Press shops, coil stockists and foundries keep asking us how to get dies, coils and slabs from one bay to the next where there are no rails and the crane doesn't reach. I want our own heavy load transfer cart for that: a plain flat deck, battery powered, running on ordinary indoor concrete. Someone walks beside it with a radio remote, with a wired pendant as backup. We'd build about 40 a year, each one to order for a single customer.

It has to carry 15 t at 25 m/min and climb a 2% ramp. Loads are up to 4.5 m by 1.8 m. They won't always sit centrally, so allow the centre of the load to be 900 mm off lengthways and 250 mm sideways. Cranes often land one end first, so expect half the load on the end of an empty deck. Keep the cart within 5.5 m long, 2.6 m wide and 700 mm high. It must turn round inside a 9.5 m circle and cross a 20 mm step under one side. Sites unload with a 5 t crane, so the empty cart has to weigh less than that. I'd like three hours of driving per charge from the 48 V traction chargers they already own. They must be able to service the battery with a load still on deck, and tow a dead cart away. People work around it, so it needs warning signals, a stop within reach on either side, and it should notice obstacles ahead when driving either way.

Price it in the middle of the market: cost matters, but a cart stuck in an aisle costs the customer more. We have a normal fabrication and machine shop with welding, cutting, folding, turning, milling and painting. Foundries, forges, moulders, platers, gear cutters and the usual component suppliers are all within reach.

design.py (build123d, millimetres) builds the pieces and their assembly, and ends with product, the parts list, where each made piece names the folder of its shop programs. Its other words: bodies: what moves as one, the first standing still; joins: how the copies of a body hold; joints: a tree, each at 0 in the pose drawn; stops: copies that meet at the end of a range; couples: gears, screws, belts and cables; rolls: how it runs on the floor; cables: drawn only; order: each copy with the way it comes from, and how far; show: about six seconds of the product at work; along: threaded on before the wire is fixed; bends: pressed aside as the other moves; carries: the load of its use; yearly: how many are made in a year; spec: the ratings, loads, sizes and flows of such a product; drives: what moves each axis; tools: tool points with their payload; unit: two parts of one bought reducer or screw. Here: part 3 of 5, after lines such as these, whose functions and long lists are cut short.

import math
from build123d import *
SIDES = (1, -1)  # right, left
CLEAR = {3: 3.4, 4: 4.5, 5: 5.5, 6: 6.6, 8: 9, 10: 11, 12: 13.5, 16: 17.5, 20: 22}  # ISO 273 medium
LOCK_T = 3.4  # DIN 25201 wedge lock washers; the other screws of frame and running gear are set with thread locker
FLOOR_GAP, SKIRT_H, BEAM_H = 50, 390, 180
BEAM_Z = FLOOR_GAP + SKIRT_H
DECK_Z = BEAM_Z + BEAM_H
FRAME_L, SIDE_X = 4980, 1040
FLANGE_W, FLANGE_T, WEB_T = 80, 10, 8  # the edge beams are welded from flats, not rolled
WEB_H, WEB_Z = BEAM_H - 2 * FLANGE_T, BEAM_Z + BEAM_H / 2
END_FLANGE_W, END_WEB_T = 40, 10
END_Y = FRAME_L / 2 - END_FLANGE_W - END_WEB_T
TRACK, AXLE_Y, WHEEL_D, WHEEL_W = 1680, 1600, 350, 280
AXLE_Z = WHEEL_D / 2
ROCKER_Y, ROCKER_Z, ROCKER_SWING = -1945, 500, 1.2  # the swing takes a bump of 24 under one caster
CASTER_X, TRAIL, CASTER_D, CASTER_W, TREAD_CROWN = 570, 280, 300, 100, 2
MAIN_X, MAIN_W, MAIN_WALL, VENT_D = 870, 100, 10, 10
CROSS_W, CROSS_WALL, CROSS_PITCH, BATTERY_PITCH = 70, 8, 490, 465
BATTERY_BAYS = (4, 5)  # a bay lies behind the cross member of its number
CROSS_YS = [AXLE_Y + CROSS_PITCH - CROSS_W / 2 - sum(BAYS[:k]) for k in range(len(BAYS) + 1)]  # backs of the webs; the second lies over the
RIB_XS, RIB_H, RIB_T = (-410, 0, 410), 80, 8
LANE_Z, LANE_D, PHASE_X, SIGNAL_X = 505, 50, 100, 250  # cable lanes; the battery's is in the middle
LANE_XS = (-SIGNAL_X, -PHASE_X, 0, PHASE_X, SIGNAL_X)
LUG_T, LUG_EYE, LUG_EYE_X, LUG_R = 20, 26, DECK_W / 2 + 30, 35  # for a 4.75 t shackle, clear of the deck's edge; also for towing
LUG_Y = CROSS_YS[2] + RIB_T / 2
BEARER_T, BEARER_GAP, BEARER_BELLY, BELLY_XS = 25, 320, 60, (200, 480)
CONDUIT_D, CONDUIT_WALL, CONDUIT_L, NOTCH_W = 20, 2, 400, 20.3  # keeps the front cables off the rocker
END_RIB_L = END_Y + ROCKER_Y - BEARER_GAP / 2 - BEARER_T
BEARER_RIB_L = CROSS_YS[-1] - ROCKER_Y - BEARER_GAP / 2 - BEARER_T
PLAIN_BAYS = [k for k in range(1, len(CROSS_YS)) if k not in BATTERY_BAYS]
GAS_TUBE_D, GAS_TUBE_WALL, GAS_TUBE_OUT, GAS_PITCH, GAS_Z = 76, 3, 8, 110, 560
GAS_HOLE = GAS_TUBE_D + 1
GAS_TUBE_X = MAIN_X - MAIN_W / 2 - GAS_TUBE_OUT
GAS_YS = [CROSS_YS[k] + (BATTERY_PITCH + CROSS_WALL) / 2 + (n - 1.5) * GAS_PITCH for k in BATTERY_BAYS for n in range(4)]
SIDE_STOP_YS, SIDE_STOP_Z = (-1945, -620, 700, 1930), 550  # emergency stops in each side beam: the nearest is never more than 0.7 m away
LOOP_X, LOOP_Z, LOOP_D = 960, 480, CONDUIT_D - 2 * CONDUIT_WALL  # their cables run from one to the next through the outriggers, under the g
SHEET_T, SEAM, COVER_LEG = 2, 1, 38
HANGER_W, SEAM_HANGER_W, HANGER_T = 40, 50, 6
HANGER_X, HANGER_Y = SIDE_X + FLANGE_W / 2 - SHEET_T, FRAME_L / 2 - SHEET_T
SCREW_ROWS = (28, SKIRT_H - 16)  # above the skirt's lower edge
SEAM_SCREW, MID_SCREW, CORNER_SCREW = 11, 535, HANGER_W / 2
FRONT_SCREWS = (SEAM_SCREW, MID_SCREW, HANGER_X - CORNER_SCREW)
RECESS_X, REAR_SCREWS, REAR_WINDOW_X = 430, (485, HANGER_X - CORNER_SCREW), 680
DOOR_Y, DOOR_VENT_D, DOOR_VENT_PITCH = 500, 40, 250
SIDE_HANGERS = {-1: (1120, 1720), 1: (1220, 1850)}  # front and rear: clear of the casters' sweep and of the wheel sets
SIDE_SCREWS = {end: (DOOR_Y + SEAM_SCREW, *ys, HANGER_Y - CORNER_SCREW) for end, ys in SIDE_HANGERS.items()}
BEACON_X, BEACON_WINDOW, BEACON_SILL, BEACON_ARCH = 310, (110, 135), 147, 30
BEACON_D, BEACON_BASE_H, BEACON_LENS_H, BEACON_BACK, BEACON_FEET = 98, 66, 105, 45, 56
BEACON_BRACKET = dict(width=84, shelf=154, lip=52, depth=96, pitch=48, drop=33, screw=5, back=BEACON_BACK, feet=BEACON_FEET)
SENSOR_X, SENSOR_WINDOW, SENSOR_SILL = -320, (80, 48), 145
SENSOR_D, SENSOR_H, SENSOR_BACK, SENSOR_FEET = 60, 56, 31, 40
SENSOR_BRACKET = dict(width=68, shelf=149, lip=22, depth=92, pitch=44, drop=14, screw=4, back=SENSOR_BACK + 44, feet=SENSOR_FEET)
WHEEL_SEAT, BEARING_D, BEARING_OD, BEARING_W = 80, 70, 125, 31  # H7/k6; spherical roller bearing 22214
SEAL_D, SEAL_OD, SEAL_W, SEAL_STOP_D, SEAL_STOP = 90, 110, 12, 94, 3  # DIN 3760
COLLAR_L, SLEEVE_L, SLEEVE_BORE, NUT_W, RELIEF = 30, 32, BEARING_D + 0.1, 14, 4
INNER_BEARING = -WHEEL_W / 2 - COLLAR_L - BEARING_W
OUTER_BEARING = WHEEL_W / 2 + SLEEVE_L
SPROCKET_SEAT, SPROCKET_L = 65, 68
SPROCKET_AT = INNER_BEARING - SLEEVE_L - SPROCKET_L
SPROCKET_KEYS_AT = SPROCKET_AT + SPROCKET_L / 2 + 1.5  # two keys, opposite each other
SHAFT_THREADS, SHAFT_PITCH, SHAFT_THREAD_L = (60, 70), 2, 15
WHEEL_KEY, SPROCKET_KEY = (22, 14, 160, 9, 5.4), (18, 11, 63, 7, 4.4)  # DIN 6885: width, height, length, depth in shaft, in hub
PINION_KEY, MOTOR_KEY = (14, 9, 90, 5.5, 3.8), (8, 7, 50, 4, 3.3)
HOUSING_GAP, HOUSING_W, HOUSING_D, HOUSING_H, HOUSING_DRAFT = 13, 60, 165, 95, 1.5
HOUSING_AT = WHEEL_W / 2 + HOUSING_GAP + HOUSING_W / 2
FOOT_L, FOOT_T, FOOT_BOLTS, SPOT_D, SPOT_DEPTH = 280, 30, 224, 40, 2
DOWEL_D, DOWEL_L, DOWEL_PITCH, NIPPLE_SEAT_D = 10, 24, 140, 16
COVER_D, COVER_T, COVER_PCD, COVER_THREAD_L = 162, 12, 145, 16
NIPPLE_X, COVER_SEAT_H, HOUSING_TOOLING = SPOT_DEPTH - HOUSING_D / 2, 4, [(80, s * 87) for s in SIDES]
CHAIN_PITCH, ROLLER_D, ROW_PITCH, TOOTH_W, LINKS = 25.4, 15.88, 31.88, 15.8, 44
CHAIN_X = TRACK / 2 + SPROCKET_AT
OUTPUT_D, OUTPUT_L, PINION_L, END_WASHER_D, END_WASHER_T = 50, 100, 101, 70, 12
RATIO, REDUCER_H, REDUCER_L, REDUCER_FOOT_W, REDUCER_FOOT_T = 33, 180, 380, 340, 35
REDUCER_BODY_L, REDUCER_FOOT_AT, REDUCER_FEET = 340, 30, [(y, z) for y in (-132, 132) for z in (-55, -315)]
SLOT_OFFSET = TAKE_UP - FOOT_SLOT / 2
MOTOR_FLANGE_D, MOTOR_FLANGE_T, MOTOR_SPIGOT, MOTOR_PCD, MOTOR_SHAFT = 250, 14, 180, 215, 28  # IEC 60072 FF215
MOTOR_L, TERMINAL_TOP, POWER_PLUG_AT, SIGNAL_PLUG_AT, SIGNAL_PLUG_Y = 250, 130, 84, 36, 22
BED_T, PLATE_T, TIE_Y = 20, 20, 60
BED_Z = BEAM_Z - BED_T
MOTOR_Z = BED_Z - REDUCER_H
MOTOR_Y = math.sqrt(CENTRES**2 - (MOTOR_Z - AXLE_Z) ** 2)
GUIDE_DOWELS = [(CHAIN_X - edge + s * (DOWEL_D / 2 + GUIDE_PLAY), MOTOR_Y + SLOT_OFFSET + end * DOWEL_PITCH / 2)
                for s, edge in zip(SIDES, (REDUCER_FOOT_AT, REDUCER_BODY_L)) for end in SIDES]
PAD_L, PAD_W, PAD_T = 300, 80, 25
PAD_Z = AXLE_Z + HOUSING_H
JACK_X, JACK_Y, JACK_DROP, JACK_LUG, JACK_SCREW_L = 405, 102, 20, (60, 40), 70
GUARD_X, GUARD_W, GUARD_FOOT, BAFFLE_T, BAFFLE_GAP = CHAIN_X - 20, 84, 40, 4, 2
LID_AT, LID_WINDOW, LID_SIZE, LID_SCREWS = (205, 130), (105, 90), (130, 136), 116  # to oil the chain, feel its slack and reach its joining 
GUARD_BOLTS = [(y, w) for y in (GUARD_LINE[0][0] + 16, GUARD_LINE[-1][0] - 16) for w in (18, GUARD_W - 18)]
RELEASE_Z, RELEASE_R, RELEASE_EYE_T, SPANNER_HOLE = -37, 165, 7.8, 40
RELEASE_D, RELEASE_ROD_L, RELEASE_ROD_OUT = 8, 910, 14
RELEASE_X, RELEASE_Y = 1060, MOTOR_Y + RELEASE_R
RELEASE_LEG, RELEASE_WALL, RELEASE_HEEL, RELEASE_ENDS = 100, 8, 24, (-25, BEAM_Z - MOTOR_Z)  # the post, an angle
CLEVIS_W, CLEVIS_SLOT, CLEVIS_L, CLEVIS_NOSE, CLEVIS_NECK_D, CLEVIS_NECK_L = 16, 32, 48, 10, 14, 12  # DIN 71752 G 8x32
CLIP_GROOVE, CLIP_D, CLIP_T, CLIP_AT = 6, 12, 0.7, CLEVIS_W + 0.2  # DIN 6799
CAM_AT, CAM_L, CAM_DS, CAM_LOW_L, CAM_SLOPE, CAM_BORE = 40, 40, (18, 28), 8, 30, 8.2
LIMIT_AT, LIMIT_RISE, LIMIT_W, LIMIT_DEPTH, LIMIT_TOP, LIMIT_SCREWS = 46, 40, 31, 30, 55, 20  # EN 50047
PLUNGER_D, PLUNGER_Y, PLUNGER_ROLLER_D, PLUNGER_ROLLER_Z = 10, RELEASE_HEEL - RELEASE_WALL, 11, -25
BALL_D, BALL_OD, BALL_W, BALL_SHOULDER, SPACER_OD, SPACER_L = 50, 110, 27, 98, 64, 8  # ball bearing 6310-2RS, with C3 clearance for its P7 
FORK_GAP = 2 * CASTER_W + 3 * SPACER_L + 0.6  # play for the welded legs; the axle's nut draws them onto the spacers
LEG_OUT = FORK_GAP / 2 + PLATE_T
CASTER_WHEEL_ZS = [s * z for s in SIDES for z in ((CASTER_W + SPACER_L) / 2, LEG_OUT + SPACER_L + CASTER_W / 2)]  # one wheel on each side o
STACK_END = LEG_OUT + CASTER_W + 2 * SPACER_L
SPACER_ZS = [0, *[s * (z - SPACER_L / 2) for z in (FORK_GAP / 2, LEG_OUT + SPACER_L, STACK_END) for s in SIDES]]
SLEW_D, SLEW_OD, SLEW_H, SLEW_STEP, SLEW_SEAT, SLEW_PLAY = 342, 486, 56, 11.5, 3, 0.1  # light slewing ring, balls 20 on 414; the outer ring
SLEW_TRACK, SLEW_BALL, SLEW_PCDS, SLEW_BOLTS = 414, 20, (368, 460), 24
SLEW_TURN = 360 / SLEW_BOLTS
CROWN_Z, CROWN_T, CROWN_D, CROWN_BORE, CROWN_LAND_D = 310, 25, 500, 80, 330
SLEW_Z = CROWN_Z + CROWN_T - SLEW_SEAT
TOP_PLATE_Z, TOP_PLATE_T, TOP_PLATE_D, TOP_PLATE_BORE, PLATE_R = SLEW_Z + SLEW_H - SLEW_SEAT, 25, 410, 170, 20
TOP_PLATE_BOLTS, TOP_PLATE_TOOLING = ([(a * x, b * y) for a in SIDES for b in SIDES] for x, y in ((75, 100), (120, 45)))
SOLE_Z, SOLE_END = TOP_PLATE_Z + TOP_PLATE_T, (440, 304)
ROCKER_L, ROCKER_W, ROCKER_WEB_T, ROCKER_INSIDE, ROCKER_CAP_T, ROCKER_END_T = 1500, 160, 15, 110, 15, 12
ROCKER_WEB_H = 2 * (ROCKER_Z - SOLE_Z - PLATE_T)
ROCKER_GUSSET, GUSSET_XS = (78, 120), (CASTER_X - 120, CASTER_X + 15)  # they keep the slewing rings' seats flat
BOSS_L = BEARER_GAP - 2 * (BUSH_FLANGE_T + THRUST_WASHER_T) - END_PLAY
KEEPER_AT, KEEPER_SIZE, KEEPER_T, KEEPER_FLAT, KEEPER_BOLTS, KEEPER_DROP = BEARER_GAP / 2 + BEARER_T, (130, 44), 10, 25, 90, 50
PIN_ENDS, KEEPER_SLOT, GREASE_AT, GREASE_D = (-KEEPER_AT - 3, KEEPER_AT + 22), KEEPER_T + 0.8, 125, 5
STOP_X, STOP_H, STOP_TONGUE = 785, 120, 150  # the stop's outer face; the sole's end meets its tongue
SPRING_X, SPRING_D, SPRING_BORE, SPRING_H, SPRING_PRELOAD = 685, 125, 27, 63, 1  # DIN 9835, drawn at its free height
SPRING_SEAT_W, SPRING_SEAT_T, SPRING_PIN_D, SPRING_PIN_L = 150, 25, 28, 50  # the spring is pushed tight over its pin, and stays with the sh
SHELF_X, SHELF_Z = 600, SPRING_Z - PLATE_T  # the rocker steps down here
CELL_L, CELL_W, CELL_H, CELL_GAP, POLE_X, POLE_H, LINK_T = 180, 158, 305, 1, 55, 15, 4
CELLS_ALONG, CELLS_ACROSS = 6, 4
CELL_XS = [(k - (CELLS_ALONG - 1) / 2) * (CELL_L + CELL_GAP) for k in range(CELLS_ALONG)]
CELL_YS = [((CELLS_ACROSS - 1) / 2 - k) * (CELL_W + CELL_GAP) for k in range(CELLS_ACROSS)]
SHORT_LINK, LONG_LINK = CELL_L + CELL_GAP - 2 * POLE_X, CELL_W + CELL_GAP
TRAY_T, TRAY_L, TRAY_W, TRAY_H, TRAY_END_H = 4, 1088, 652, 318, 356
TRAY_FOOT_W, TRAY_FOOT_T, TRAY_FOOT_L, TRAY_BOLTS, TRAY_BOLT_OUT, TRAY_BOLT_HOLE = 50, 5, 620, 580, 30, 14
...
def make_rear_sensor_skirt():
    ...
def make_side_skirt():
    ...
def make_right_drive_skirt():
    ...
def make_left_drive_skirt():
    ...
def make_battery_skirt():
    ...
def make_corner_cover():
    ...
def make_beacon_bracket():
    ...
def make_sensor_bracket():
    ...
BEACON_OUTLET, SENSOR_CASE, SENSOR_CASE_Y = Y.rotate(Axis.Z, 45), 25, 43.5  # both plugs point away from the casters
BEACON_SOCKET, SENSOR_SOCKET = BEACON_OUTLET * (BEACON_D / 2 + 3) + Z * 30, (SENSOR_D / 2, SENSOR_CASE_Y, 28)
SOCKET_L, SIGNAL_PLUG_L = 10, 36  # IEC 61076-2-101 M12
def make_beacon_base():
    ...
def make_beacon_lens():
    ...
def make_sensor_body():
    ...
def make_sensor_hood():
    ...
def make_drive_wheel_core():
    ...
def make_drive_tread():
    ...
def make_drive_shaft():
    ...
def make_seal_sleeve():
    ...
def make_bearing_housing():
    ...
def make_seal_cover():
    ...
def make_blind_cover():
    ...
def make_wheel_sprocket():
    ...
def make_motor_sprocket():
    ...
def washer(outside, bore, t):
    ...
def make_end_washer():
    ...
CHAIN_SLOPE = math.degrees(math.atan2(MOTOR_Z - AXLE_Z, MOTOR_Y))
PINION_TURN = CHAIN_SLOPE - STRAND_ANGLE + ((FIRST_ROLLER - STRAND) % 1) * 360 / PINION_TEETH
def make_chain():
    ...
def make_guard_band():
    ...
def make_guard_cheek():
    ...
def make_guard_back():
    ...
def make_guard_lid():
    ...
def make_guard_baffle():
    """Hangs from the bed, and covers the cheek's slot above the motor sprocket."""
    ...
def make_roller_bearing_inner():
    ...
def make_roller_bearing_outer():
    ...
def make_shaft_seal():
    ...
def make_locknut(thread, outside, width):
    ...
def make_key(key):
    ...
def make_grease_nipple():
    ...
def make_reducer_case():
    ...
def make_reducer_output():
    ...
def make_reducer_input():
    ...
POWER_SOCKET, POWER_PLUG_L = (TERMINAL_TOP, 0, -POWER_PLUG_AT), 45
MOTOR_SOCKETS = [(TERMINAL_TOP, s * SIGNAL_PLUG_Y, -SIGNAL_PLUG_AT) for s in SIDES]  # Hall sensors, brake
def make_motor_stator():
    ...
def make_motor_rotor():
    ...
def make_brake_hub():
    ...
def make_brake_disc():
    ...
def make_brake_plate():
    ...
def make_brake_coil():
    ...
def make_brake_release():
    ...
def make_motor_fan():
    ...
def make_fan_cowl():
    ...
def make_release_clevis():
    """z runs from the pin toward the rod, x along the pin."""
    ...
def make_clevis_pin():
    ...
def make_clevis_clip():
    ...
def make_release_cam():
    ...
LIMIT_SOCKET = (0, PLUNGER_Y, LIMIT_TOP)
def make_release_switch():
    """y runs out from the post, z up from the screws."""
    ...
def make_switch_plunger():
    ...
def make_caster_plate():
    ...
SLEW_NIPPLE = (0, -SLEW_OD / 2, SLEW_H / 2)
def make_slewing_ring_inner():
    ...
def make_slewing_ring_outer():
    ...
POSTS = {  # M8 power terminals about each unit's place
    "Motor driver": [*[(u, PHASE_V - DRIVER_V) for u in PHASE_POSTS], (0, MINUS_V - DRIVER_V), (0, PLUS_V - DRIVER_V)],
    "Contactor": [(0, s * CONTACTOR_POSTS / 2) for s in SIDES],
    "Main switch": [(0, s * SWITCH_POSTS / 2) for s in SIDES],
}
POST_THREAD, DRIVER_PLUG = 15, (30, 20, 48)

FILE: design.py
def fittings(unit):
    """A unit's power terminals and screw holes."""
    for post in POSTS.get(unit, []):
        with Locations(post):
            rod(18, EAR_T, POST_TOP)
            rod(8, POST_TOP - POST_THREAD, POST_TOP, CUT)
    with Locations(*UNITS[unit][1]):
        Hole(CLEAR[4] / 2, EAR_T)


def make_motor_driver():
    with BuildPart() as driver:
        block(120, 160, 0, EAR_T, 5)
        block(96, 156, EAR_T, 42, 8)
        chamfer(driver.edges().group_by(Axis.Z)[-1], 3)
        for s in SIDES:
            block(26, 14, 42, DRIVER_PLUG[2], 2, s * DRIVER_PLUG[0], DRIVER_PLUG[1])  # Hall and command headers
        fittings("Motor driver")
    return driver.part


def make_contactor():
    with BuildPart() as contactor:
        block(76, 20, 0, EAR_T, 4, y=20)
        block(50, 104, 0, 44, 8)
        chamfer(contactor.edges().group_by(Axis.Z)[-1], 4)
        fittings("Contactor")
    return contactor.part


def make_main_switch():
    with BuildPart() as switch:
        block(72, 18, 0, EAR_T, 4)
        block(48, 108, 0, 44, 8)
        rod(26, 44, 60)
        block(SWITCH_SHAFT, SWITCH_SHAFT, 60, PANEL_W - BUTTON_DEPTH + 20)
        chamfer(switch.edges().group_by(Axis.Z)[-1], 1.5)
        fittings("Main switch")
    return switch.part


def make_charge_fuse():
    with BuildPart() as fuse:
        block(14, 92, 0, EAR_T, 4)
        block(20, 68, 0, 24, 3)
        block(16, 30, 24, 34, 3)
        fittings("Charge fuse")
    return fuse.part


def make_precharge_resistor():
    with BuildPart() as resistor:
        block(20, 72, 0, EAR_T, 2)
        block(20, 50, 0, 18)
        chamfer(resistor.edges().filter_by(Axis.Y).group_by(Axis.Z)[-1], 3)
        fittings("Precharge resistor")
    return resistor.part


def make_safety_relay():
    with BuildPart() as relay:
        block(106, 20, 0, EAR_T, 3)
        block(84, 52, 0, 60, 3)
        block(84, 24, 60, 72, 3)
        fittings("Safety relay")
    return relay.part


def make_plc():
    with BuildPart() as plc:
        block(110, 124, 0, EAR_T, 3)
        block(110, 100, 0, 60, 3)
        block(110, 56, 60, 75, 3)
        for s in SIDES:
            block(100, 12, 60, 70, y=s * 40)  # plug-in terminals
        fittings("PLC")
    return plc.part


def make_converter():
    with BuildPart() as converter:
        block(30, 98, 0, EAR_T, 4)
        block(74, 74, 0, 32, 3)
        with Locations((0, 0, 32)), GridLocations(8, 0, 8, 1):
            Box(4, 46, 16, mode=CUT)
        fittings("Converter")
    return converter.part


def make_radio_receiver():
    with BuildPart() as receiver:
        block(24, 114, 0, EAR_T, 4)
        block(56, 90, 0, 42, 6)
        fittings("Radio receiver")
    return receiver.part


def make_terminal_strip():
    with BuildPart() as strip:
        block(144, 30, 0, EAR_T, 3)
        block(120, 30, 0, 22)
        with Locations((0, 0, 22)), GridLocations(11.8, 0, 11, 1):
            Box(2, 30, 8, align=ON_FLOOR)
        fittings("Terminal strip")
    return strip.part


def make_insulator():
    with BuildPart() as post:
        hexagon(22, 0, POST_TOP)
        rod(6, -8, 0)
        rod(8, POST_TOP - POST_THREAD, POST_TOP, CUT)
    return post.part


def button_body():
    """Bezel, threaded neck and contact block of a 22 mm device; z = 0 is the panel's outer face."""
    rod(29, 0, 5)
    rod(BUTTON_D, -14, 0)
    rod(20, -SHEET_T - BUTTON_DEPTH, 0)


def make_push_button():
    with BuildPart() as button:
        button_body()
        rod(22, 5, 11)
        fillet(rims(button, (22, 11)), 2)
    return button.part


def make_emergency_stop():
    with BuildPart() as button:
        button_body()
        rod(20, 5, 18)
        rod(40, 18, 32)
        fillet(rims(button, (40, 32)), 8)
    return button.part


def make_key_switch():
    with BuildPart() as switch:
        button_body()
        rod(20, 5, 14)
        with Locations(at(0, 0, 25, up=X)):
            rod(24, -1.2, 1.2)
    return switch.part


def make_mode_selector():
    with BuildPart() as switch:
        button_body()
        rod(23, 5, 10)
        block(7, 26, 10, 24, 3)
    return switch.part


def make_pendant_socket():
    with BuildPart() as socket:
        button_body()
        rod(24, 5, 16)
        rod(20, 6, 16, CUT)
        block(3, 3, 6, 16, y=9.5)  # key
        with PolarLocations(5.5, 12):
            rod(1.5, 6, 13)
    return socket.part


def make_bridging_plug():
    """Closes the stop loop while no pendant is plugged in."""
    with BuildPart() as plug:
        rod(30, 7, 36)
        rod(24, 7, 16, CUT)
        fillet(rims(plug, (30, 36)), 4)
    return plug.part


def make_speed_knob():
    with BuildPart() as knob:
        button_body()
        turned((0, 5), (24, 5), (20, 22), (0, 22))
        block(2, 6, 5, 20, y=10)  # pointer
    return knob.part


def make_antenna():
    with BuildPart() as antenna:
        button_body()
        turned((0, 5), (18, 5), (12, 44), (0, 44))
        fillet(rims(antenna, (12, 44)), 4)
    return antenna.part


def make_charge_gauge():
    with BuildPart() as gauge:
        rod(GAUGE_D + 8, 0, 6)
        rod(GAUGE_D, -14, 0)
        rod(GAUGE_D - 3, -SHEET_T - BUTTON_DEPTH, 0)
        block(36, 20, 5, 6, 2, mode=CUT)
    return gauge.part


def make_switch_handle():
    """Slips off the main switch's shaft when the panel is taken away."""
    with BuildPart() as handle:
        button_body()
        rod(50, 5, 12)
        block(14, 52, 12, 32, 6)
        block(SWITCH_SHAFT + 0.3, SWITCH_SHAFT + 0.3, -SHEET_T - BUTTON_DEPTH, -18, mode=CUT)
    return handle.part

def make_charging_socket():
    with BuildPart() as socket:
        block(90, 54, -12, 0, 8)
        rod(SOCKET_NOSE, -SOCKET_DEPTH, 16)
        rod(SOCKET_NOSE - 6, 0, 16, CUT)
        block(5, 5, 0, 16, y=18)  # key
        with GridLocations(16, 0, 2, 1):
            rod(6, -20, 0, CUT)  # always live, so sunk
        with GridLocations(FLANGE_SCREWS, 0, 2, 1):
            Hole(4 / 2, 10)
    return socket.part


def make_socket_cap():
    with BuildPart() as cap:
        rod(SOCKET_NOSE + 6, 5, 19)
        block(14, 16, 16, 19, 4, y=-SOCKET_NOSE / 2 - 6)  # pull tab
        rod(SOCKET_NOSE - 1.2, 5, 16, CUT)
    return cap.part


GLAND_H, GLAND_THREAD = 36, 13


def make_gland(cable_d, ways, *behind):
    with BuildPart() as gland:
        rod(GLAND_D, -GLAND_THREAD, GLAND_H)
        fillet(rims(gland, (GLAND_D, GLAND_H)), 5)
        hexagon(55, 0, 7)
        hexagon(55, 12, 28)
        with Locations(*[(u, 0) for u in ways], *[(0, v) for v in behind]):
            Hole(cable_d / 2 + 0.1)
    return gland.part


def make_grommet():
    with BuildPart() as grommet:
        half = [(LANE_D - 8, -3), (LANE_D + 3, -3), (LANE_D + 6, 0), (LANE_D, 0)]
        turned(*half, *[(d, CROSS_WALL - z) for d, z in reversed(half)])
    return grommet.part


def make_plug(thread, outside, length):
    with BuildPart() as plug:
        rod(outside, 0, 16)
        rod(outside - 3, 16, length)
        rod(thread, 0, SOCKET_L + 1, CUT)
    return plug.part


# ================================================================ standard fasteners

HEX_HEAD = {8: (13, 5.3), 10: (16, 6.4), 12: (18, 7.5), 16: (24, 10), 20: (30, 12.5)}
PAN_HEAD = {3: (5.6, 2.4), 4: (8, 3.1), 5: (9.5, 3.7), 6: (12, 4.6)}
CAP_HEAD = {6: (10, 5), 12: (18, 10)}
WASHERS = {8: (16, 8.4, 1.6), 10: (20, 10.5, 2)}


def make_hex_bolt(size, length):
    with BuildPart() as bolt:
        hexagon(HEX_HEAD[size][0], 0, HEX_HEAD[size][1])
        rod(size, -length, 0)
        chamfer(rims(bolt, (size, -length)), 0.6)
    return bolt.part


def make_pan_screw(size, length):
    d, height = PAN_HEAD[size]
    with BuildPart() as screw:
        rod(d, 0, height)
        fillet(rims(screw, (d, height)), 0.55 * height)
        rod(size, -length, 0)
        with Locations((0, 0, height)), PolarLocations(0, 2, 0, 180):
            Box(d / 2, size / 5, height, mode=CUT)
    return screw.part


def make_cap_screw(size, length):
    with BuildPart() as screw:
        rod(CAP_HEAD[size][0], 0, size)
        rod(size, -length, 0)
        hexagon(CAP_HEAD[size][1], 0.45 * size, size, CUT)
    return screw.part


def make_nut(size, across_flats, height, insert=0.0):
    with BuildPart() as nut:
        hexagon(across_flats, 0, height)
        if insert:
            rod(across_flats - 0.8, height, height + insert)
        Hole(size / 2)
    return nut.part


def make_clinch_nut():
    with BuildPart() as nut:
        rod(8.7, 0, 2)
        rod(CLINCH_D, -0.9, 0)
        Hole(5 / 2)
    return nut.part


def make_dowel():
    with BuildPart() as dowel:
        rod(DOWEL_D, 0, DOWEL_L)
        chamfer(dowel.edges().filter_by(GeomType.CIRCLE), 1)
    return dowel.part


def make_release_rod():
    with BuildPart() as threaded:
        rod(RELEASE_D, -RELEASE_ROD_L, 0)
    return threaded.part


# ================================================================ where the copies lie: right before left, front before rear

def within(frames, *places):
    return [frame * place for frame in frames for place in places]


def bolt_circle(pcd, z, up=Z, count=4, first=45):
    return [Rot(0, 0, first + 360 * k / count) * at(pcd / 2, 0, z, up) for k in range(count)]


def in_keyseat(key, shaft_d, z):
    return at(shaft_d / 2 - key[3], 0, z, X)


DRIVES = [at(0, AXLE_Y, 0, Z, s * X) for s in SIDES]  # the left drive is the right one turned end for end
AXLES = within(DRIVES, at(TRACK / 2, 0, AXLE_Z, X))
PEDESTALS = within(DRIVES, at(TRACK / 2, 0, PAD_Z + PAD_T))
HOUSINGS = within(AXLES, *[at(0, 0, s * (WHEEL_W / 2 + HOUSING_GAP), s * Z) for s in (-1, 1)])
REDUCERS = within(DRIVES, at(CHAIN_X, MOTOR_Y, MOTOR_Z, X))
PINIONS = within(REDUCERS, Rot(0, 0, PINION_TURN - 90))
MOTORS = within(REDUCERS, at(z=-REDUCER_L))
BRAKES = within(MOTORS, at(z=-MOTOR_L, along=Y))
RELEASE_EYES = within(BRAKES, at(-RELEASE_R, 0, RELEASE_Z, -Z, -Y))
CLEVIS_PINS = within(RELEASE_EYES, at(CLEVIS_W / 2, up=X))
RELEASE_POSTS = within(DRIVES, at(-RELEASE_X, RELEASE_Y - RELEASE_HEEL, MOTOR_Z))
RELEASE_SEATS = within(RELEASE_POSTS, at(0, RELEASE_HEEL, 0, -X))
RELEASE_CAMS = within(RELEASE_SEATS, at(0, 0, -CAM_AT, -Z))
LIMITS = within(RELEASE_POSTS, at(LIMIT_AT, RELEASE_WALL, LIMIT_RISE))
GUARDS = within(DRIVES, at(GUARD_X, 0, 0, X, Y))
LIDS = within(GUARDS, at(*LID_AT, GUARD_W + SHEET_T))
CASTERS = [at(s * CASTER_X, ROCKER_Y) for s in SIDES]
CASTER_AXLES = within(CASTERS, at(0, TRAIL, CASTER_D / 2, X, Y))
CASTER_WHEELS = within(CASTER_AXLES, *[at(z=z) for z in CASTER_WHEEL_ZS])
ROCKER = [at(0, ROCKER_Y, ROCKER_Z, -Y)]
SPRING_SHELVES = [at(s * SPRING_X, ROCKER_Y, SHELF_Z, Z, s * X) for s in SIDES]
CONDUITS = [at(s * SIGNAL_X, ROCKER_Y, DECK_Z - NOTCH_W / 2, -Y) for s in SIDES]
FRONT, REAR = (at(0, -s * HANGER_Y, FLOOR_GAP, -s * Y, s * X) for s in SIDES)
FLANKS = [at(s * HANGER_X, 0, FLOOR_GAP, s * X, s * Y) for s in SIDES]
CORNERS = within([FRONT, REAR], at(-HANGER_X, up=Y)) + within(FLANKS, at(-HANGER_Y, up=Y))
SCREW_RUNS = [(face, s, xs) for face, xs in ((FRONT, FRONT_SCREWS), (REAR, REAR_SCREWS)) for s in SIDES]
SCREW_RUNS += [(flank, s * end, (DOOR_Y - SEAM_SCREW, *ys)) for flank, s in zip(FLANKS, SIDES) for end, ys in SIDE_SCREWS.items()]
BEACON_SHELVES = [end * at(x, BEACON_BRACKET["shelf"], 0, X, -Z) for end, x in ((FRONT, BEACON_X), (REAR, REAR_WINDOW_X))]
SENSOR_SHELVES = [end * at(x, SENSOR_BRACKET["shelf"], 0, X, -Z) for end, x in ((FRONT, SENSOR_X), (REAR, -REAR_WINDOW_X))]
BEACONS = within(BEACON_SHELVES, at(BEACON_BACK, 0, 0, Y, Z))
SENSORS = within(SENSOR_SHELVES, at(SENSOR_BACK, 0, 0, Y, Z))
BOX = [at(0, BOX_Y + BACK_W, BOX_Z, Y, -X)]
PANEL = within(BOX, at(z=PANEL_W))
BOARD = within(BOX, at(*BOARD_AT, BOARD_W))
GLAND_Y, ROOF_Z = BOX_Y + BACK_W + GLAND_W, BOX_Z + BOX_H / 2
CELLS = [at(x, y, TRAY_Z + TRAY_T) for y in CELL_YS for x in CELL_XS]
PHASE_LUGS = within(BOX, *[at(u + du, PHASE_V, POST_TOP, Z, Y) for u, _ in UNITS["Motor driver"][0] for du in PHASE_POSTS])
POWER_LUGS = within(BOX, at(PLUS_U, SWITCH_V + SWITCH_POSTS / 2, POST_TOP, Z, Y), at(MINUS_U, MINUS_V, POST_TOP + BUS_T, Z, Y))
END_POLES = [at(s * SHORT_LINK / 2, CELL_YS[0], POLE_Z, Z, Y) for s in SIDES]  # minus, plus
FUSED_POLE = at(-SHORT_LINK / 2, LEAD_YS[1], POLE_Z)
CLEATS = [at(x, TRAY_W / 2, TRAY_Z + TRAY_H - CLEAT_DROP, Y, -X) for x in CLEAT_XS]
CRADLE_RAILS = [at(0, s * RAIL_Y, RAIL_Z, X, s * Z) for s in SIDES]
DRAWER_RAILS = [at(0, s * DRAWER_Y, DRAWER_Z, -X, s * Z) for s in SIDES]
ROLLER_BLOCKS = within(CRADLE_RAILS + DRAWER_RAILS, at(0, RAIL_W - ROLLER_BLOCK[2], ROLLER_X, Y, Z))  # at the cradle's mouth and the drawer's tail
SIDE_STOPS = [at(s * (SIDE_X + WEB_T / 2), y, SIDE_STOP_Z, s * X) for s in SIDES for y in SIDE_STOP_YS]
GROMMETS = [(k, x) for x, webs in ((0, 3), (PHASE_X, 1), (-PHASE_X, 2), (SIGNAL_X, 8), (-SIGNAL_X, 8)) for k in range(webs)]
OUTRIGGER_YS = [y + CROSS_WALL / 2 for y in CROSS_YS] + [-LUG_Y] + [ROCKER_Y + s * (BEARER_GAP + BEARER_T) / 2 for s in SIDES]
RIB_BAYS = {"Deck rib": PLAIN_BAYS, "Vent rib": BATTERY_BAYS}

PLACES = {
    "Deck": [at(z=DECK_Z)],
    "Side web": [at(s * SIDE_X - WEB_T / 2, 0, WEB_Z, X, Y) for s in SIDES],
    "Side flange": [at(s * SIDE_X, 0, z, Z, Y) for s in SIDES for z in (BEAM_Z, DECK_Z - FLANGE_T)],
    "End web": [at(0, -s * END_Y, WEB_Z, -s * Y) for s in SIDES],
    "End flange": [at(0, -s * (FRAME_L - END_FLANGE_W) / 2, z) for s in SIDES for z in (BEAM_Z, DECK_Z - FLANGE_T)],
    "Main beam": [at(s * MAIN_X, 0, WEB_Z, -Y) for s in SIDES],
    "Cross member": [at(0, y, WEB_Z, -X) for y in CROSS_YS],
    **{rib: [at(x - RIB_T / 2, CROSS_YS[k] + CROSS_WALL, DECK_Z, X, Y) for x in RIB_XS for k in bays] for rib, bays in RIB_BAYS.items()},
    "Bearer rib": [at(x - RIB_T / 2, ROCKER_Y + KEEPER_AT + BEARER_RIB_L / 2, DECK_Z - RIB_H / 2, X, Y) for x in RIB_XS],
    "End rib": [at(x - RIB_T / 2, ROCKER_Y - KEEPER_AT - END_RIB_L / 2, DECK_Z - RIB_H / 2, X, Y) for x in RIB_XS],
    "Tail rib": [at(x - RIB_T / 2, CROSS_YS[0] + CROSS_WALL, DECK_Z, X, Y) for x in RIB_XS],
    "Vent tube": [at(s * GAS_TUBE_X, y, GAS_Z - (GAS_HOLE - GAS_TUBE_D) / 2, s * X) for s in SIDES for y in GAS_YS],
    "Outrigger": [at(s * (MAIN_X + MAIN_W / 2), y + s * RIB_T / 2, WEB_Z, -s * Y, s * X) for s in SIDES for y in OUTRIGGER_YS],
    "Lifting lug": [at(s * (SIDE_X + WEB_T / 2), y + s * LUG_T / 2, WEB_Z, -s * Y, s * X) for s in SIDES for y in (-LUG_Y, LUG_Y)],
    **dict.fromkeys(("Rocker bearer", "Pivot eye"), within(ROCKER, at(z=BEARER_GAP / 2), at(z=-KEEPER_AT))),
    "Rocker stop": [at(s * STOP_X, ROCKER_Y, DECK_Z, -s * X, -s * Y) for s in SIDES],
    "Spring seat": [at(s * (STOP_X - PLATE_T - SPRING_SEAT_W / 2), ROCKER_Y, DECK_Z - SPRING_SEAT_T, Z, Y) for s in SIDES],
    "Conduit": CONDUITS,
    "Conduit bush": within(CONDUITS, *[at(0, 0, s * CONDUIT_L / 2, s * Z) for s in SIDES]),
    "Drive bed": within(DRIVES, at(z=BED_Z)),
    "Pedestal web": within(PEDESTALS, *[at(s * HOUSING_AT - PLATE_T / 2, 0, 0, X, Y) for s in (-1, 1)]),
    "Pedestal tie": within(PEDESTALS, *[at(0, s * TIE_Y + PLATE_T / 2, 0, -Y) for s in SIDES]),
    "Pedestal gusset": within(PEDESTALS, *[at(-HOUSING_AT - PLATE_T / 2, s * TIE_Y - PLATE_T / 2, 0, Y, -X) for s in SIDES]),
    "Bearing pad": within(PEDESTALS, *[at(s * HOUSING_AT, 0, -PAD_T, -Z, Y) for s in (-1, 1)]),
    "Jack lug": within(DRIVES, at(JACK_X, JACK_Y, BED_Z - JACK_DROP, Y)),
    "Release post": RELEASE_POSTS,
    "Cradle post": [at(side * MAIN_X - s * POST_W / 2, s * RAIL_Y, POST_Z, Z, s * X) for s in SIDES for side in SIDES],
    "Box bar": [at(s * BAR_X, BOX_Y, ROOF_Z, Z, Y) for s in SIDES],
    "Plug plate": [at(PLUG_X, PLUG_Y, BEAM_Z - PLUG_PLATE_T)],
    "Skirt hanger": [face * at(s * x - HANGER_W / 2, up=Y) for face, x in ((FRONT, MID_SCREW), (REAR, REAR_SCREWS[0])) for s in SIDES]
    + [flank * at(s * end * y - HANGER_W / 2, up=Y) for flank, s in zip(FLANKS, SIDES) for end, ys in SIDE_HANGERS.items() for y in ys],
    "Seam hanger": [FRONT * at(-SEAM_HANGER_W / 2, up=Y), *within(FLANKS, *[at(s * DOOR_Y - SEAM_HANGER_W / 2, up=Y) for s in SIDES])],
    "Corner hanger": CORNERS,

    "Front beacon skirt": [FRONT],
    "Front sensor skirt": [FRONT],
    "Rear beacon skirt": [REAR],
    "Rear sensor skirt": [REAR],
    "Side skirt": [FLANKS[0] * at(0, 0, SHEET_T, -Z, -X), FLANKS[1]],
    "Right drive skirt": [FLANKS[0]],
    "Left drive skirt": [FLANKS[1] * at(0, 0, SHEET_T, -Z, -X)],
    "Side stop": SIDE_STOPS,
    "Side stop nut": within(SIDE_STOPS, at(0, 0, -WEB_T, -Z)),
    "Battery skirt": FLANKS,
    "Corner cover": CORNERS,
    "Skirt screw": [face * at(s * x, z, SHEET_T * (1 + (x == xs[-1]))) for face, s, xs in SCREW_RUNS for x in xs for z in SCREW_ROWS],
    "Beacon bracket": BEACON_SHELVES,
    "Sensor bracket": SENSOR_SHELVES,
    "Beacon bracket screw": within(BEACON_SHELVES, *[at(-2 * SHEET_T, -BEACON_BRACKET["drop"], s * BEACON_BRACKET["pitch"] / 2, -X) for s in SIDES]),
    "Beacon bracket nut": within(BEACON_SHELVES, *[at(0, -BEACON_BRACKET["drop"], s * BEACON_BRACKET["pitch"] / 2, X) for s in SIDES]),
    "Sensor bracket screw": within(SENSOR_SHELVES, *[at(-2 * SHEET_T, -SENSOR_BRACKET["drop"], s * SENSOR_BRACKET["pitch"] / 2, -X) for s in SIDES]),
    "Sensor bracket nut": within(SENSOR_SHELVES, *[at(0, -SENSOR_BRACKET["drop"], s * SENSOR_BRACKET["pitch"] / 2, X) for s in SIDES]),
    "Beacon base": BEACONS,
    "Beacon lens": within(BEACONS, at(z=BEACON_BASE_H)),
    "Sensor body": SENSORS,
    "Sensor hood": SENSORS,
    "Shelf screw": [shelf * at(sizes["back"], -SHEET_T, s * sizes["feet"] / 2, -Y)
                    for shelves, sizes in ((BEACON_SHELVES, BEACON_BRACKET), (SENSOR_SHELVES, SENSOR_BRACKET)) for shelf in shelves for s in SIDES],

    "Drive wheel core": AXLES,
    "Drive tread": AXLES,
    "Drive shaft": AXLES,
    "Wheel key": within(AXLES, in_keyseat(WHEEL_KEY, WHEEL_SEAT, 0)),
    "Sprocket key": within(AXLES, *[at(along=s * X) * in_keyseat(SPROCKET_KEY, SPROCKET_SEAT, SPROCKET_KEYS_AT) for s in SIDES]),
    "Seal sleeve": within(AXLES, at(z=INNER_BEARING - SLEEVE_L), at(z=WHEEL_W / 2)),
    "Roller bearing inner ring": within(AXLES, at(z=INNER_BEARING), at(z=OUTER_BEARING)),
    "Roller bearing outer ring": within(AXLES, at(z=INNER_BEARING), at(z=OUTER_BEARING)),
    "Bearing housing": HOUSINGS,
    "Shaft seal": within(HOUSINGS, at(0, 0, SEAL_STOP + SEAL_W, -Z)) + within(HOUSINGS[::2], at(z=HOUSING_W + COVER_T - SEAL_STOP - SEAL_W)),  # lips toward the dirt
    "Seal cover": within(HOUSINGS[::2], at(z=HOUSING_W)),
    "Blind cover": within(HOUSINGS[1::2], at(z=HOUSING_W)),
    "Cover bolt": within(HOUSINGS, *bolt_circle(COVER_PCD, HOUSING_W + COVER_T)),
    "Housing dowel": within(HOUSINGS, *[at(HOUSING_H - DOWEL_L / 2, s * DOWEL_PITCH / 2, HOUSING_W / 2, X) for s in SIDES]),
    "Housing washer": within(HOUSINGS, *[at(HOUSING_H - FOOT_T, s * FOOT_BOLTS / 2, HOUSING_W / 2, -X) for s in SIDES]),
    "Housing bolt": within(HOUSINGS, *[at(HOUSING_H - FOOT_T - LOCK_T, s * FOOT_BOLTS / 2, HOUSING_W / 2, -X) for s in SIDES]),
    "Grease nipple": within(HOUSINGS, at(NIPPLE_X, 0, HOUSING_W / 2, -X)) + within(ROCKER, at(0, 0, PIN_ENDS[0], -Z), at(z=PIN_ENDS[1]))
    + within(CASTERS, at(z=SLEW_Z) * at(*SLEW_NIPPLE, -Y)),
    "Bearing locknut": within(AXLES, at(z=OUTER_BEARING + BEARING_W)),
    "Sprocket locknut": within(AXLES, at(0, 0, SPROCKET_AT, -Z)),
    "Wheel sprocket": within(AXLES, at(z=SPROCKET_AT)),
    "Chain": within(AXLES, at(z=SPROCKET_AT + (ROW_PITCH + TOOTH_W) / 2) * Rot(0, 0, CHAIN_SLOPE - 90)),
    "Motor sprocket": PINIONS,
    "Output key": within(PINIONS, in_keyseat(PINION_KEY, OUTPUT_D, OUTPUT_L / 2)),
    "End washer": within(PINIONS, at(z=PINION_L)),
    "End lock washer": within(PINIONS, at(z=PINION_L + END_WASHER_T)),
    "End bolt": within(PINIONS, at(z=PINION_L + END_WASHER_T + LOCK_T)),
    "Reducer case": REDUCERS,
    "Reducer output": PINIONS,
    "Reducer input": REDUCERS,
    "Foot washer": within(REDUCERS, *[at(REDUCER_H - REDUCER_FOOT_T, y - SLOT_OFFSET, z, -X) for y, z in REDUCER_FEET]),
    "Foot bolt": within(REDUCERS, *[at(REDUCER_H - REDUCER_FOOT_T - LOCK_T, y - SLOT_OFFSET, z, -X) for y, z in REDUCER_FEET]),
    "Guide dowel": within(DRIVES, *[at(x, y, BED_Z - DOWEL_L / 2) for x, y in GUIDE_DOWELS]),
    "Jack screw": within(DRIVES, at(JACK_X, MOTOR_Y - REDUCER_FOOT_W / 2 - JACK_SCREW_L, BED_Z - JACK_DROP, -Y)),
    "Jack nut": within(DRIVES, at(JACK_X, JACK_Y, BED_Z - JACK_DROP, -Y)),
    "Motor stator": MOTORS,
    "Motor rotor": MOTORS,
    "Motor key": within(MOTORS, in_keyseat(MOTOR_KEY, MOTOR_SHAFT, 32)),
    "Motor screw": within(MOTORS, *bolt_circle(MOTOR_PCD, -MOTOR_FLANGE_T, -Z)),
    **dict.fromkeys(("Brake hub", "Brake disc", "Brake plate", "Brake coil", "Brake release", "Motor fan", "Fan cowl"), BRAKES),
    "Release rod": within(RELEASE_SEATS, at(z=RELEASE_ROD_OUT)),
    "Release clevis": RELEASE_EYES,
    "Clevis nut": within(RELEASE_EYES, at(z=CLEVIS_L)),
    "Clevis pin": CLEVIS_PINS,
    "Clevis clip": within(CLEVIS_PINS, at(z=-CLIP_AT - CLIP_T)),
    "Release cam": RELEASE_CAMS,
    "Cam nut": within(RELEASE_CAMS, at(z=CAM_L), at(up=-Z)),
    "Release switch": LIMITS,
    "Switch plunger": within(LIMITS, at(y=PLUNGER_Y)),
    "Switch screw": within(LIMITS, *[at(s * LIMIT_SCREWS / 2, LIMIT_DEPTH, 0, Y) for s in SIDES]),
    "Release washer": RELEASE_SEATS,
    "Release nut": within(RELEASE_SEATS, at(z=WASHERS[8][2])),
    "Guard band": GUARDS,
    "Guard lid": LIDS,
    "Lid nut": within(LIDS, *[at(0, s * LID_SCREWS / 2, -SHEET_T, -Z) for s in SIDES]),
    "Lid screw": within(LIDS, *[at(0, s * LID_SCREWS / 2, SHEET_T) for s in SIDES]),
    "Guard cheek": within(GUARDS, at(z=GUARD_W)),
    "Guard back": within(GUARDS, at(z=-SHEET_T)),
    "Guard baffle": within(GUARDS, at(MOTOR_Y + SLOT_OFFSET, MOTOR_Z, GUARD_W + SHEET_T + BAFFLE_GAP)),
    "Guard bolt": within(GUARDS, *[at(y, BED_Z - SHEET_T, w, -Y) for y, w in GUARD_BOLTS]),

    "Caster plate": within(CASTERS, at(z=TOP_PLATE_Z)),
    **dict.fromkeys(("Slewing ring outer", "Slewing ring inner"), within(CASTERS, at(z=SLEW_Z))),
    "Inner ring bolt": within(CASTERS, *bolt_circle(SLEW_PCDS[0], SLEW_Z + SLEW_STEP, -Z, SLEW_BOLTS, 0)),
    "Outer ring screw": within(CASTERS, *bolt_circle(SLEW_PCDS[1], SLEW_Z + SLEW_H - SLEW_STEP, Z, SLEW_BOLTS, SLEW_TURN / 2)),
    "Caster locknut": within(CASTER_AXLES, at(0, 0, -STACK_END, -Z)),
    "Fork crown": within(CASTERS, at(z=CROWN_Z)),
    "Fork leg": within(CASTER_AXLES, at(z=FORK_GAP / 2), at(z=-LEG_OUT)),
    "Caster axle": within(CASTER_AXLES, at(z=STACK_END)),
    "Axle spacer": within(CASTER_AXLES, *[at(z=z - SPACER_L / 2) for z in SPACER_ZS]),
    "Caster wheel core": CASTER_WHEELS,
    "Caster tread": CASTER_WHEELS,
    **dict.fromkeys(("Ball bearing inner ring", "Ball bearing outer ring"), within(CASTER_WHEELS, at(z=CASTER_W / 2 - BALL_W), at(z=-CASTER_W / 2))),
    "Bearing spacer": within(CASTER_WHEELS, at(z=BALL_W - CASTER_W / 2)),
    "Caster washer": within(CASTERS, *[at(*p, TOP_PLATE_Z, -Z) for p in TOP_PLATE_BOLTS]),
    "Caster bolt": within(CASTERS, *[at(*p, TOP_PLATE_Z - LOCK_T, -Z) for p in TOP_PLATE_BOLTS]),

    "Rocker sole": [at(0, ROCKER_Y, SOLE_Z)],
    "Rocker web": within(ROCKER, at(z=ROCKER_INSIDE / 2), at(z=-ROCKER_INSIDE / 2 - ROCKER_WEB_T)),
    "Rocker cap": [at(0, ROCKER_Y, ROCKER_Z + ROCKER_WEB_H / 2)],
    "Rocker gusset": [at(side * x + s * ROCKER_WEB_T / 2, ROCKER_Y - s * (ROCKER_INSIDE / 2 + ROCKER_WEB_T), SOLE_Z + PLATE_T, -s * X, -s * Y)
                      for s in SIDES for side in SIDES for x in GUSSET_XS],
    "Rocker end": [at(s * (SHELF_X - ROCKER_END_T), ROCKER_Y, ROCKER_Z, s * X, Y) for s in SIDES],
    **dict.fromkeys(("Spring shelf", "Shelf pin"), SPRING_SHELVES),
    "Rocker spring": within(SPRING_SHELVES, at(z=PLATE_T)),
    "Rocker boss": within(ROCKER, at(z=-BOSS_L / 2)),
    "Rocker bush": within(ROCKER, *[at(0, 0, s * BOSS_L / 2, s * Z) for s in SIDES]),
    "Thrust washer": within(ROCKER, *[at(0, 0, s * BEARER_GAP / 2, -s * Z) for s in SIDES]),
    "Rocker pin": ROCKER,
    "Keeper plate": within(ROCKER, at(z=KEEPER_AT)),
    "Keeper bolt": within(ROCKER, *[at(s * KEEPER_BOLTS / 2, -KEEPER_DROP, KEEPER_AT + KEEPER_T) for s in SIDES]),

    "Battery tray": [at(0, 0, TRAY_Z, X, Y)],
    "Tray end": [at(s * TRAY_L / 2, 0, TRAY_Z, s * X, s * Y) for s in SIDES],
    "Tray foot": [at(s * (TRAY_L / 2 + TRAY_T), 0, TRAY_Z, -s * Y, s * X) for s in SIDES],

    "Tray key": [at(GUIDE_X - 5, 0, TRAY_Z + TRAY_FOOT_T)],
    **{name: [at(s * TRAY_BOLT_X, end * TRAY_BOLTS / 2, TRAY_Z + TRAY_FOOT_T + rise) for s in SIDES for end in SIDES] for name, rise in (("Tray washer", 0), ("Tray bolt", WASHERS[10][2]))},
    "Cradle rail": CRADLE_RAILS,
    "Rail bolt": within(CRADLE_RAILS, *[at(x, -POST_T, z, -Y) for x, _, z in RAIL_THREADS]),
    "Drawer stop": within(CRADLE_RAILS, at(0, RAIL_W - ROLLER_BLOCK[2], DRAWER_TRAVEL - ROLLER_X + (TRACK_ROLLER_D + DRAWER_STOP_L) / 2, Y, Z)),
    "Drawer rail": DRAWER_RAILS,
    "Roller block": ROLLER_BLOCKS,
    "Track roller": within(ROLLER_BLOCKS, at(z=ROLLER_BLOCK[2])),
    "Roller nut": within(ROLLER_BLOCKS, at(up=-Z)),
    "Drawer tie": [at(x, 0, TRAY_Z - DRAWER_TIE_T, Z, Y) for x in DRAWER_TIES],
    "Tray guide": [*[at(GUIDE_X, s * ((TRAY_KEY[1] + GUIDE_T) / 2 + TRAY_PLAY) + GUIDE_T / 2, TRAY_Z, -Y) for s in SIDES], at(-GUIDE_X, -GUIDE_T / 2, TRAY_Z, Y, -X)],
    "Drawbar": [at(RAIL_L / 2, 0, RAIL_Z, X, Y)],
    "Drawer bolt": [at(RAIL_L / 2 + DRAWBAR_T, s * LOCK_Y, RAIL_Z, X) for s in SIDES],
    "Cell": CELLS,
    "Filler cap": [cell * at(0, 0, CELL_H, Z, X if k // CELLS_ALONG % 2 else -X) for k, cell in enumerate(CELLS)],
    "Short link": [at(x + (CELL_L + CELL_GAP) / 2, y, POLE_Z) for y in CELL_YS for k, x in enumerate(CELL_XS[:-1]) if k != 2 or y == CELL_YS[-1]],
    "Long link": [at(s * x, y, POLE_Z, Z, s * Y) for s in SIDES for x, y in ((CELL_XS[-1] + POLE_X, LONG_LINK), (SHORT_LINK / 2, 0), (CELL_XS[-1] + POLE_X, -LONG_LINK))],
    "Main fuse": END_POLES[1:],
    "Battery lug": [END_POLES[0], FUSED_POLE],
    "Lead cleat": CLEATS,
    "Cleat screw": within(CLEATS, at(0, 0, -TRAY_T, -Z)),
    "Edge trim": [at(SHORT_LINK / 2, (TRAY_W - TRAY_T) / 2, TRAY_Z + TRAY_H)],
    "Pole screw": within(CELLS, *[at(s * POLE_X, 0, CELL_H + POLE_H + LINK_T) for s in SIDES]) + [FUSED_POLE * at(z=LINK_T)],
    **dict.fromkeys(("Battery socket", "Battery plug"), [at(PLUG_X, PLUG_Y, BEAM_Z - PLUG_PLATE_T)]),
    "Socket screw": [at(PLUG_X, PLUG_Y + y, BEAM_Z - PLUG_PLATE_T - PLUG_H, -Z) for y in PLUG_SCREWS],

    "Box shell": [at(0, BOX_Y, BOX_Z, X, Y)],
    "Box side": [at(s * BOX_W / 2, BOX_Y + BOX_D / 2, BOX_Z, -s * Y, s * X) for s in SIDES],
    "Box bolt": [at(s * BAR_X, BOX_Y + y, ROOF_Z - SHEET_T, -Z) for s in SIDES for y in BOX_BOLTS],
    "Box lip": [at(s * BOX_W / 2, BOX_Y + BOX_D - SHEET_T, BOX_Z, Y, s * X) for s in SIDES],
    "Clinch nut": within(PANEL, *[at(*p, -GASKET_GAP - SHEET_T, -Z) for p in PANEL_SCREWS]),
    "Backplate nut": within(BOX, *[at(*p, -BACK_W, -Z) for p in BACKPLATE_SCREWS]),
    "Heat sink": within(BOX, *[at(s * DRIVER_U, 0, -BACKPLATE_T, Y) for s in SIDES]),
    "Sink screw": within(BOX, *[at(s * DRIVER_U + u, v) for s in SIDES for u, v in SINK_SCREWS]),
    "Backplate": within(BOX, at(z=-BACKPLATE_T)),
    "Backplate screw": within(BOX, *[at(*p) for p in BACKPLATE_SCREWS]),
    **{unit: within(BOX, *[at(*p) for p in places]) for unit, (places, _) in UNITS.items()},
    "Unit screw": within(BOX, *[at(*p, EAR_T) for p in UNIT_SCREWS]),
    "Insulator": within(BOX, at(MINUS_U, MINUS_V)),
    "Plus bus bar": within(BOX, at(0, PLUS_V, POST_TOP)),
    "Minus bus bar": within(BOX, at(0, MINUS_V, POST_TOP)),
    "Phase lug": PHASE_LUGS,
    "Switch link": within(BOX, at(PLUS_U, sum(LINK_VS) / 2, POST_TOP, Z, Y)),
    "Power lug": POWER_LUGS,
    "Terminal bolt": within(BOX, *[at(PLUS_U, v, POST_TOP + BUS_T) for v in (*LINK_VS, PLUS_V)], *[at(s * DRIVER_U, v, POST_TOP + BUS_T) for s in SIDES for v in (PLUS_V, MINUS_V)])
    + within(PHASE_LUGS + POWER_LUGS, at(z=LUG_PALM)),
    "Board standoff": within(BOARD, *[at(*p, -BOARD_STANDOFF) for p in BOARD_HOLES]),
    "Relay board": BOARD,
    **dict.fromkeys(("Board header", "Board plug"), within(BOARD, *[at(*p, BOARD_T) for name, p in BOARD_PLUGS.items() if name != "plc"])),
    **dict.fromkeys(("Command header", "Command plug"), within(BOARD, at(*BOARD_PLUGS["plc"], BOARD_T))),
    "Board screw": within(BOARD, *[at(*p, BOARD_T) for p in BOARD_HOLES]),
    "Control panel": PANEL,
    "Panel gasket": within(PANEL, at(z=-GASKET_T)),
    "Panel screw": within(PANEL, *[at(*p, SHEET_T) for p in PANEL_SCREWS]),
    **{button: within(PANEL, *[at(*p, SHEET_T) for p in places]) for button, places in BUTTONS.items()},
    "Bridging plug": within(PANEL, at(*BUTTONS["Pendant socket"][0], SHEET_T)),
    "Button nut": within(PANEL, *[at(*p, 0, -Z) for places in BUTTONS.values() for p in places]),
    "Charge gauge": within(PANEL, at(*GAUGE_AT, SHEET_T)),
    "Gauge nut": within(PANEL, at(*GAUGE_AT, 0, -Z)),
    **dict.fromkeys(("Charging socket", "Socket cap"), within(PANEL, at(*SOCKET_AT))),
    "Flange screw": within(PANEL, *[at(*SOCKET_AT) * at(s * FLANGE_SCREWS / 2, 0, SHEET_T) for s in SIDES]),
    "Power gland": [at(0, GLAND_Y, ROOF_Z)],
    "Phase gland": [at(s * PHASE_X, GLAND_Y, ROOF_Z) for s in SIDES],
    "Signal gland": [at(s * SIGNAL_X, GLAND_Y, ROOF_Z) for s in SIDES],
    "Gland nut": [at(x, GLAND_Y, ROOF_Z - SHEET_T, -Z) for x in LANE_XS],
    "Grommet": [at(x, CROSS_YS[k], LANE_Z, Y) for k, x in GROMMETS],
    "Loop bush": [at(s * LOOP_X, y - RIB_T / 2, LOOP_Z, -Y) for s in SIDES for y in OUTRIGGER_YS[1:-1]],  # the first and last outriggers lie beyond the stops
    "Motor plug": within(MOTORS, at(*POWER_SOCKET, X)),
    "Signal plug": within(MOTORS, *[at(*p, X) for p in MOTOR_SOCKETS]) + within(BEACONS, at(*BEACON_SOCKET, BEACON_OUTLET)) + within(SENSORS, at(*SENSOR_SOCKET, X))
    + within(LIMITS, at(*LIMIT_SOCKET)),
}


def copies(name, piece):
    return [place * piece for place in PLACES[name]]


if __name__ == "__main__":
    assembly = Compound(children=[
        *copies("Deck", make_deck()),  # Deck
        *copies("Side web", make_side_web()),  # Side web
        *copies("Side flange", make_side_flange()),  # Side flange
        *copies("End web", make_end_web()),  # End web
        *copies("End flange", make_end_flange()),  # End flange
        *copies("Main beam", make_main_beam()),  # Main beam
        *copies("Cross member", make_cross_member()),  # Cross member
        *copies("Deck rib", make_deck_rib()),  # Deck rib
        *copies("Vent rib", make_vent_rib()),  # Vent rib
        *copies("Bearer rib", make_bearer_rib()),  # Bearer rib
        *copies("End rib", make_end_rib()),  # End rib
        *copies("Tail rib", make_tail_rib()),  # Tail rib
        *copies("Vent tube", make_vent_tube()),  # Vent tube
        *copies("Outrigger", make_outrigger()),  # Outrigger
        *copies("Lifting lug", make_lifting_lug()),  # Lifting lug
        *copies("Rocker bearer", make_rocker_bearer()),  # Rocker bearer
        *copies("Pivot eye", make_pivot_eye()),  # Pivot eye
        *copies("Rocker stop", make_rocker_stop()),  # Rocker stop
        *copies("Spring seat", make_spring_seat()),  # Spring seat
        *copies("Conduit", make_conduit()),  # Conduit
        *copies("Conduit bush", make_conduit_bush()),  # Conduit bush
        *copies("Drive bed", make_drive_bed()),  # Drive bed
        *copies("Pedestal web", make_pedestal_web()),  # Pedestal web
        *copies("Pedestal tie", make_pedestal_tie()),  # Pedestal tie
        *copies("Pedestal gusset", make_pedestal_gusset()),  # Pedestal gusset
        *copies("Bearing pad", make_bearing_pad()),  # Bearing pad
        *copies("Jack lug", make_jack_lug()),  # Jack lug
        *copies("Release post", make_release_post()),  # Release post
        *copies("Cradle rail", make_cradle_rail()),  # Cradle rail
        *copies("Cradle post", make_cradle_post()),  # Cradle post
        *copies("Box bar", make_box_bar()),  # Box bar
        *copies("Plug plate", make_plug_plate()),  # Plug plate
        *copies("Skirt hanger", make_skirt_hanger()),  # Skirt hanger
        *copies("Seam hanger", make_seam_hanger()),  # Seam hanger
        *copies("Corner hanger", make_corner_hanger()),  # Corner hanger
        *copies("Front beacon skirt", make_front_beacon_skirt()),  # Front beacon skirt
        *copies("Front sensor skirt", make_front_sensor_skirt()),  # Front sensor skirt
        *copies("Rear beacon skirt", make_rear_beacon_skirt()),  # Rear beacon skirt
        *copies("Rear sensor skirt", make_rear_sensor_skirt()),  # Rear sensor skirt
        *copies("Side skirt", make_side_skirt()),  # Side skirt
        *copies("Right drive skirt", make_right_drive_skirt()),  # Right drive skirt
        *copies("Left drive skirt", make_left_drive_skirt()),  # Left drive skirt
        *copies("Side stop", make_emergency_stop()),  # Side stop
        *copies("Side stop nut", make_nut(BUTTON_D, 26, 5)),  # Side stop nut
        *copies("Battery skirt", make_battery_skirt()),  # Battery skirt
        *copies("Corner cover", make_corner_cover()),  # Corner cover
        *copies("Skirt screw", make_pan_screw(6, 10)),  # Skirt screw
        *copies("Beacon bracket", make_beacon_bracket()),  # Beacon bracket
        *copies("Sensor bracket", make_sensor_bracket()),  # Sensor bracket
        *copies("Beacon bracket screw", make_pan_screw(5, 12)),  # Beacon bracket screw
        *copies("Beacon bracket nut", make_nut(5, 8, 4.7, 1.5)),  # Beacon bracket nut
        *copies("Sensor bracket screw", make_pan_screw(4, 10)),  # Sensor bracket screw
        *copies("Sensor bracket nut", make_nut(4, 7, 3.2, 1.8)),  # Sensor bracket nut
        *copies("Beacon base", make_beacon_base()),  # Beacon base
        *copies("Beacon lens", make_beacon_lens()),  # Beacon lens
        *copies("Sensor body", make_sensor_body()),  # Sensor body
        *copies("Sensor hood", make_sensor_hood()),  # Sensor hood
        *copies("Shelf screw", make_pan_screw(4, 10)),  # Shelf screw
        *copies("Drive wheel core", make_drive_wheel_core()),  # Drive wheel core
        *copies("Drive tread", make_drive_tread()),  # Drive tread
        *copies("Drive shaft", make_drive_shaft()),  # Drive shaft
        *copies("Wheel key", make_key(WHEEL_KEY)),  # Wheel key
        *copies("Sprocket key", make_key(SPROCKET_KEY)),  # Sprocket key
        *copies("Seal sleeve", make_seal_sleeve()),  # Seal sleeve
        *copies("Roller bearing inner ring", make_roller_bearing_inner()),  # Roller bearing inner ring
        *copies("Roller bearing outer ring", make_roller_bearing_outer()),  # Roller bearing outer ring
        *copies("Bearing housing", make_bearing_housing()),  # Bearing housing
        *copies("Shaft seal", make_shaft_seal()),  # Shaft seal
        *copies("Seal cover", make_seal_cover()),  # Seal cover
        *copies("Blind cover", make_blind_cover()),  # Blind cover
        *copies("Cover bolt", make_hex_bolt(8, 25)),  # Cover bolt
        *copies("Housing dowel", make_dowel()),  # Housing dowel
        *copies("Housing washer", washer(39, 21.4, LOCK_T)),  # Housing washer
        *copies("Housing bolt", make_hex_bolt(20, 55)),  # Housing bolt
        *copies("Grease nipple", make_grease_nipple()),  # Grease nipple
        *copies("Bearing locknut", make_locknut(SHAFT_THREADS[1], 92, NUT_W)),  # Bearing locknut
        *copies("Sprocket locknut", make_locknut(SHAFT_THREADS[0], 80, NUT_W)),  # Sprocket locknut
        *copies("Wheel sprocket", make_wheel_sprocket()),  # Wheel sprocket
        *copies("Chain", make_chain()),  # Chain
        *copies("Motor sprocket", make_motor_sprocket()),  # Motor sprocket
        *copies("Output key", make_key(PINION_KEY)),  # Output key
        *copies("End washer", make_end_washer()),  # End washer
        *copies("End lock washer", washer(30.7, 17, LOCK_T)),  # End lock washer
        *copies("End bolt", make_hex_bolt(16, 40)),  # End bolt
        *copies("Reducer case", make_reducer_case()),  # Reducer case
        *copies("Reducer output", make_reducer_output()),  # Reducer output
        *copies("Reducer input", make_reducer_input()),  # Reducer input
        *copies("Foot washer", washer(30.7, 17, LOCK_T)),  # Foot washer
        *copies("Foot bolt", make_hex_bolt(16, 55)),  # Foot bolt
        *copies("Guide dowel", make_dowel()),  # Guide dowel
        *copies("Jack screw", make_hex_bolt(12, 70)),  # Jack screw
        *copies("Jack nut", make_nut(12, 18, 10.8)),  # Jack nut
        *copies("Motor stator", make_motor_stator()),  # Motor stator
        *copies("Motor rotor", make_motor_rotor()),  # Motor rotor
        *copies("Motor key", make_key(MOTOR_KEY)),  # Motor key
        *copies("Motor screw", make_cap_screw(12, 30)),  # Motor screw
        *copies("Brake hub", make_brake_hub()),  # Brake hub
        *copies("Brake disc", make_brake_disc()),  # Brake disc
        *copies("Brake plate", make_brake_plate()),  # Brake plate
        *copies("Brake coil", make_brake_coil()),  # Brake coil
        *copies("Brake release", make_brake_release()),  # Brake release
        *copies("Motor fan", make_motor_fan()),  # Motor fan
        *copies("Fan cowl", make_fan_cowl()),  # Fan cowl
        *copies("Release rod", make_release_rod()),  # Release rod
        *copies("Release clevis", make_release_clevis()),  # Release clevis
        *copies("Clevis nut", make_nut(8, 13, 6.8)),  # Clevis nut
        *copies("Clevis pin", make_clevis_pin()),  # Clevis pin
        *copies("Clevis clip", make_clevis_clip()),  # Clevis clip
        *copies("Release cam", make_release_cam()),  # Release cam
        *copies("Cam nut", make_nut(8, 13, 6.8)),  # Cam nut
        *copies("Release switch", make_release_switch()),  # Release switch
        *copies("Switch plunger", make_switch_plunger()),  # Switch plunger
        *copies("Switch screw", make_pan_screw(4, 35)),  # Switch screw
        *copies("Release washer", washer(*WASHERS[8])),  # Release washer
        *copies("Release nut", make_nut(8, 13, 6.8, 2.4)),  # Release nut
        *copies("Guard band", make_guard_band()),  # Guard band
        *copies("Guard cheek", make_guard_cheek()),  # Guard cheek
        *copies("Guard back", make_guard_back()),  # Guard back
        *copies("Guard lid", make_guard_lid()),  # Guard lid
        *copies("Lid nut", make_clinch_nut()),  # Lid nut
        *copies("Lid screw", make_pan_screw(5, 8)),  # Lid screw
        *copies("Guard baffle", make_guard_baffle()),  # Guard baffle
        *copies("Guard bolt", make_hex_bolt(8, 16)),  # Guard bolt
        *copies("Caster plate", make_caster_plate()),  # Caster plate
        *copies("Slewing ring outer", make_slewing_ring_outer()),  # Slewing ring outer
        *copies("Slewing ring inner", make_slewing_ring_inner()),  # Slewing ring inner
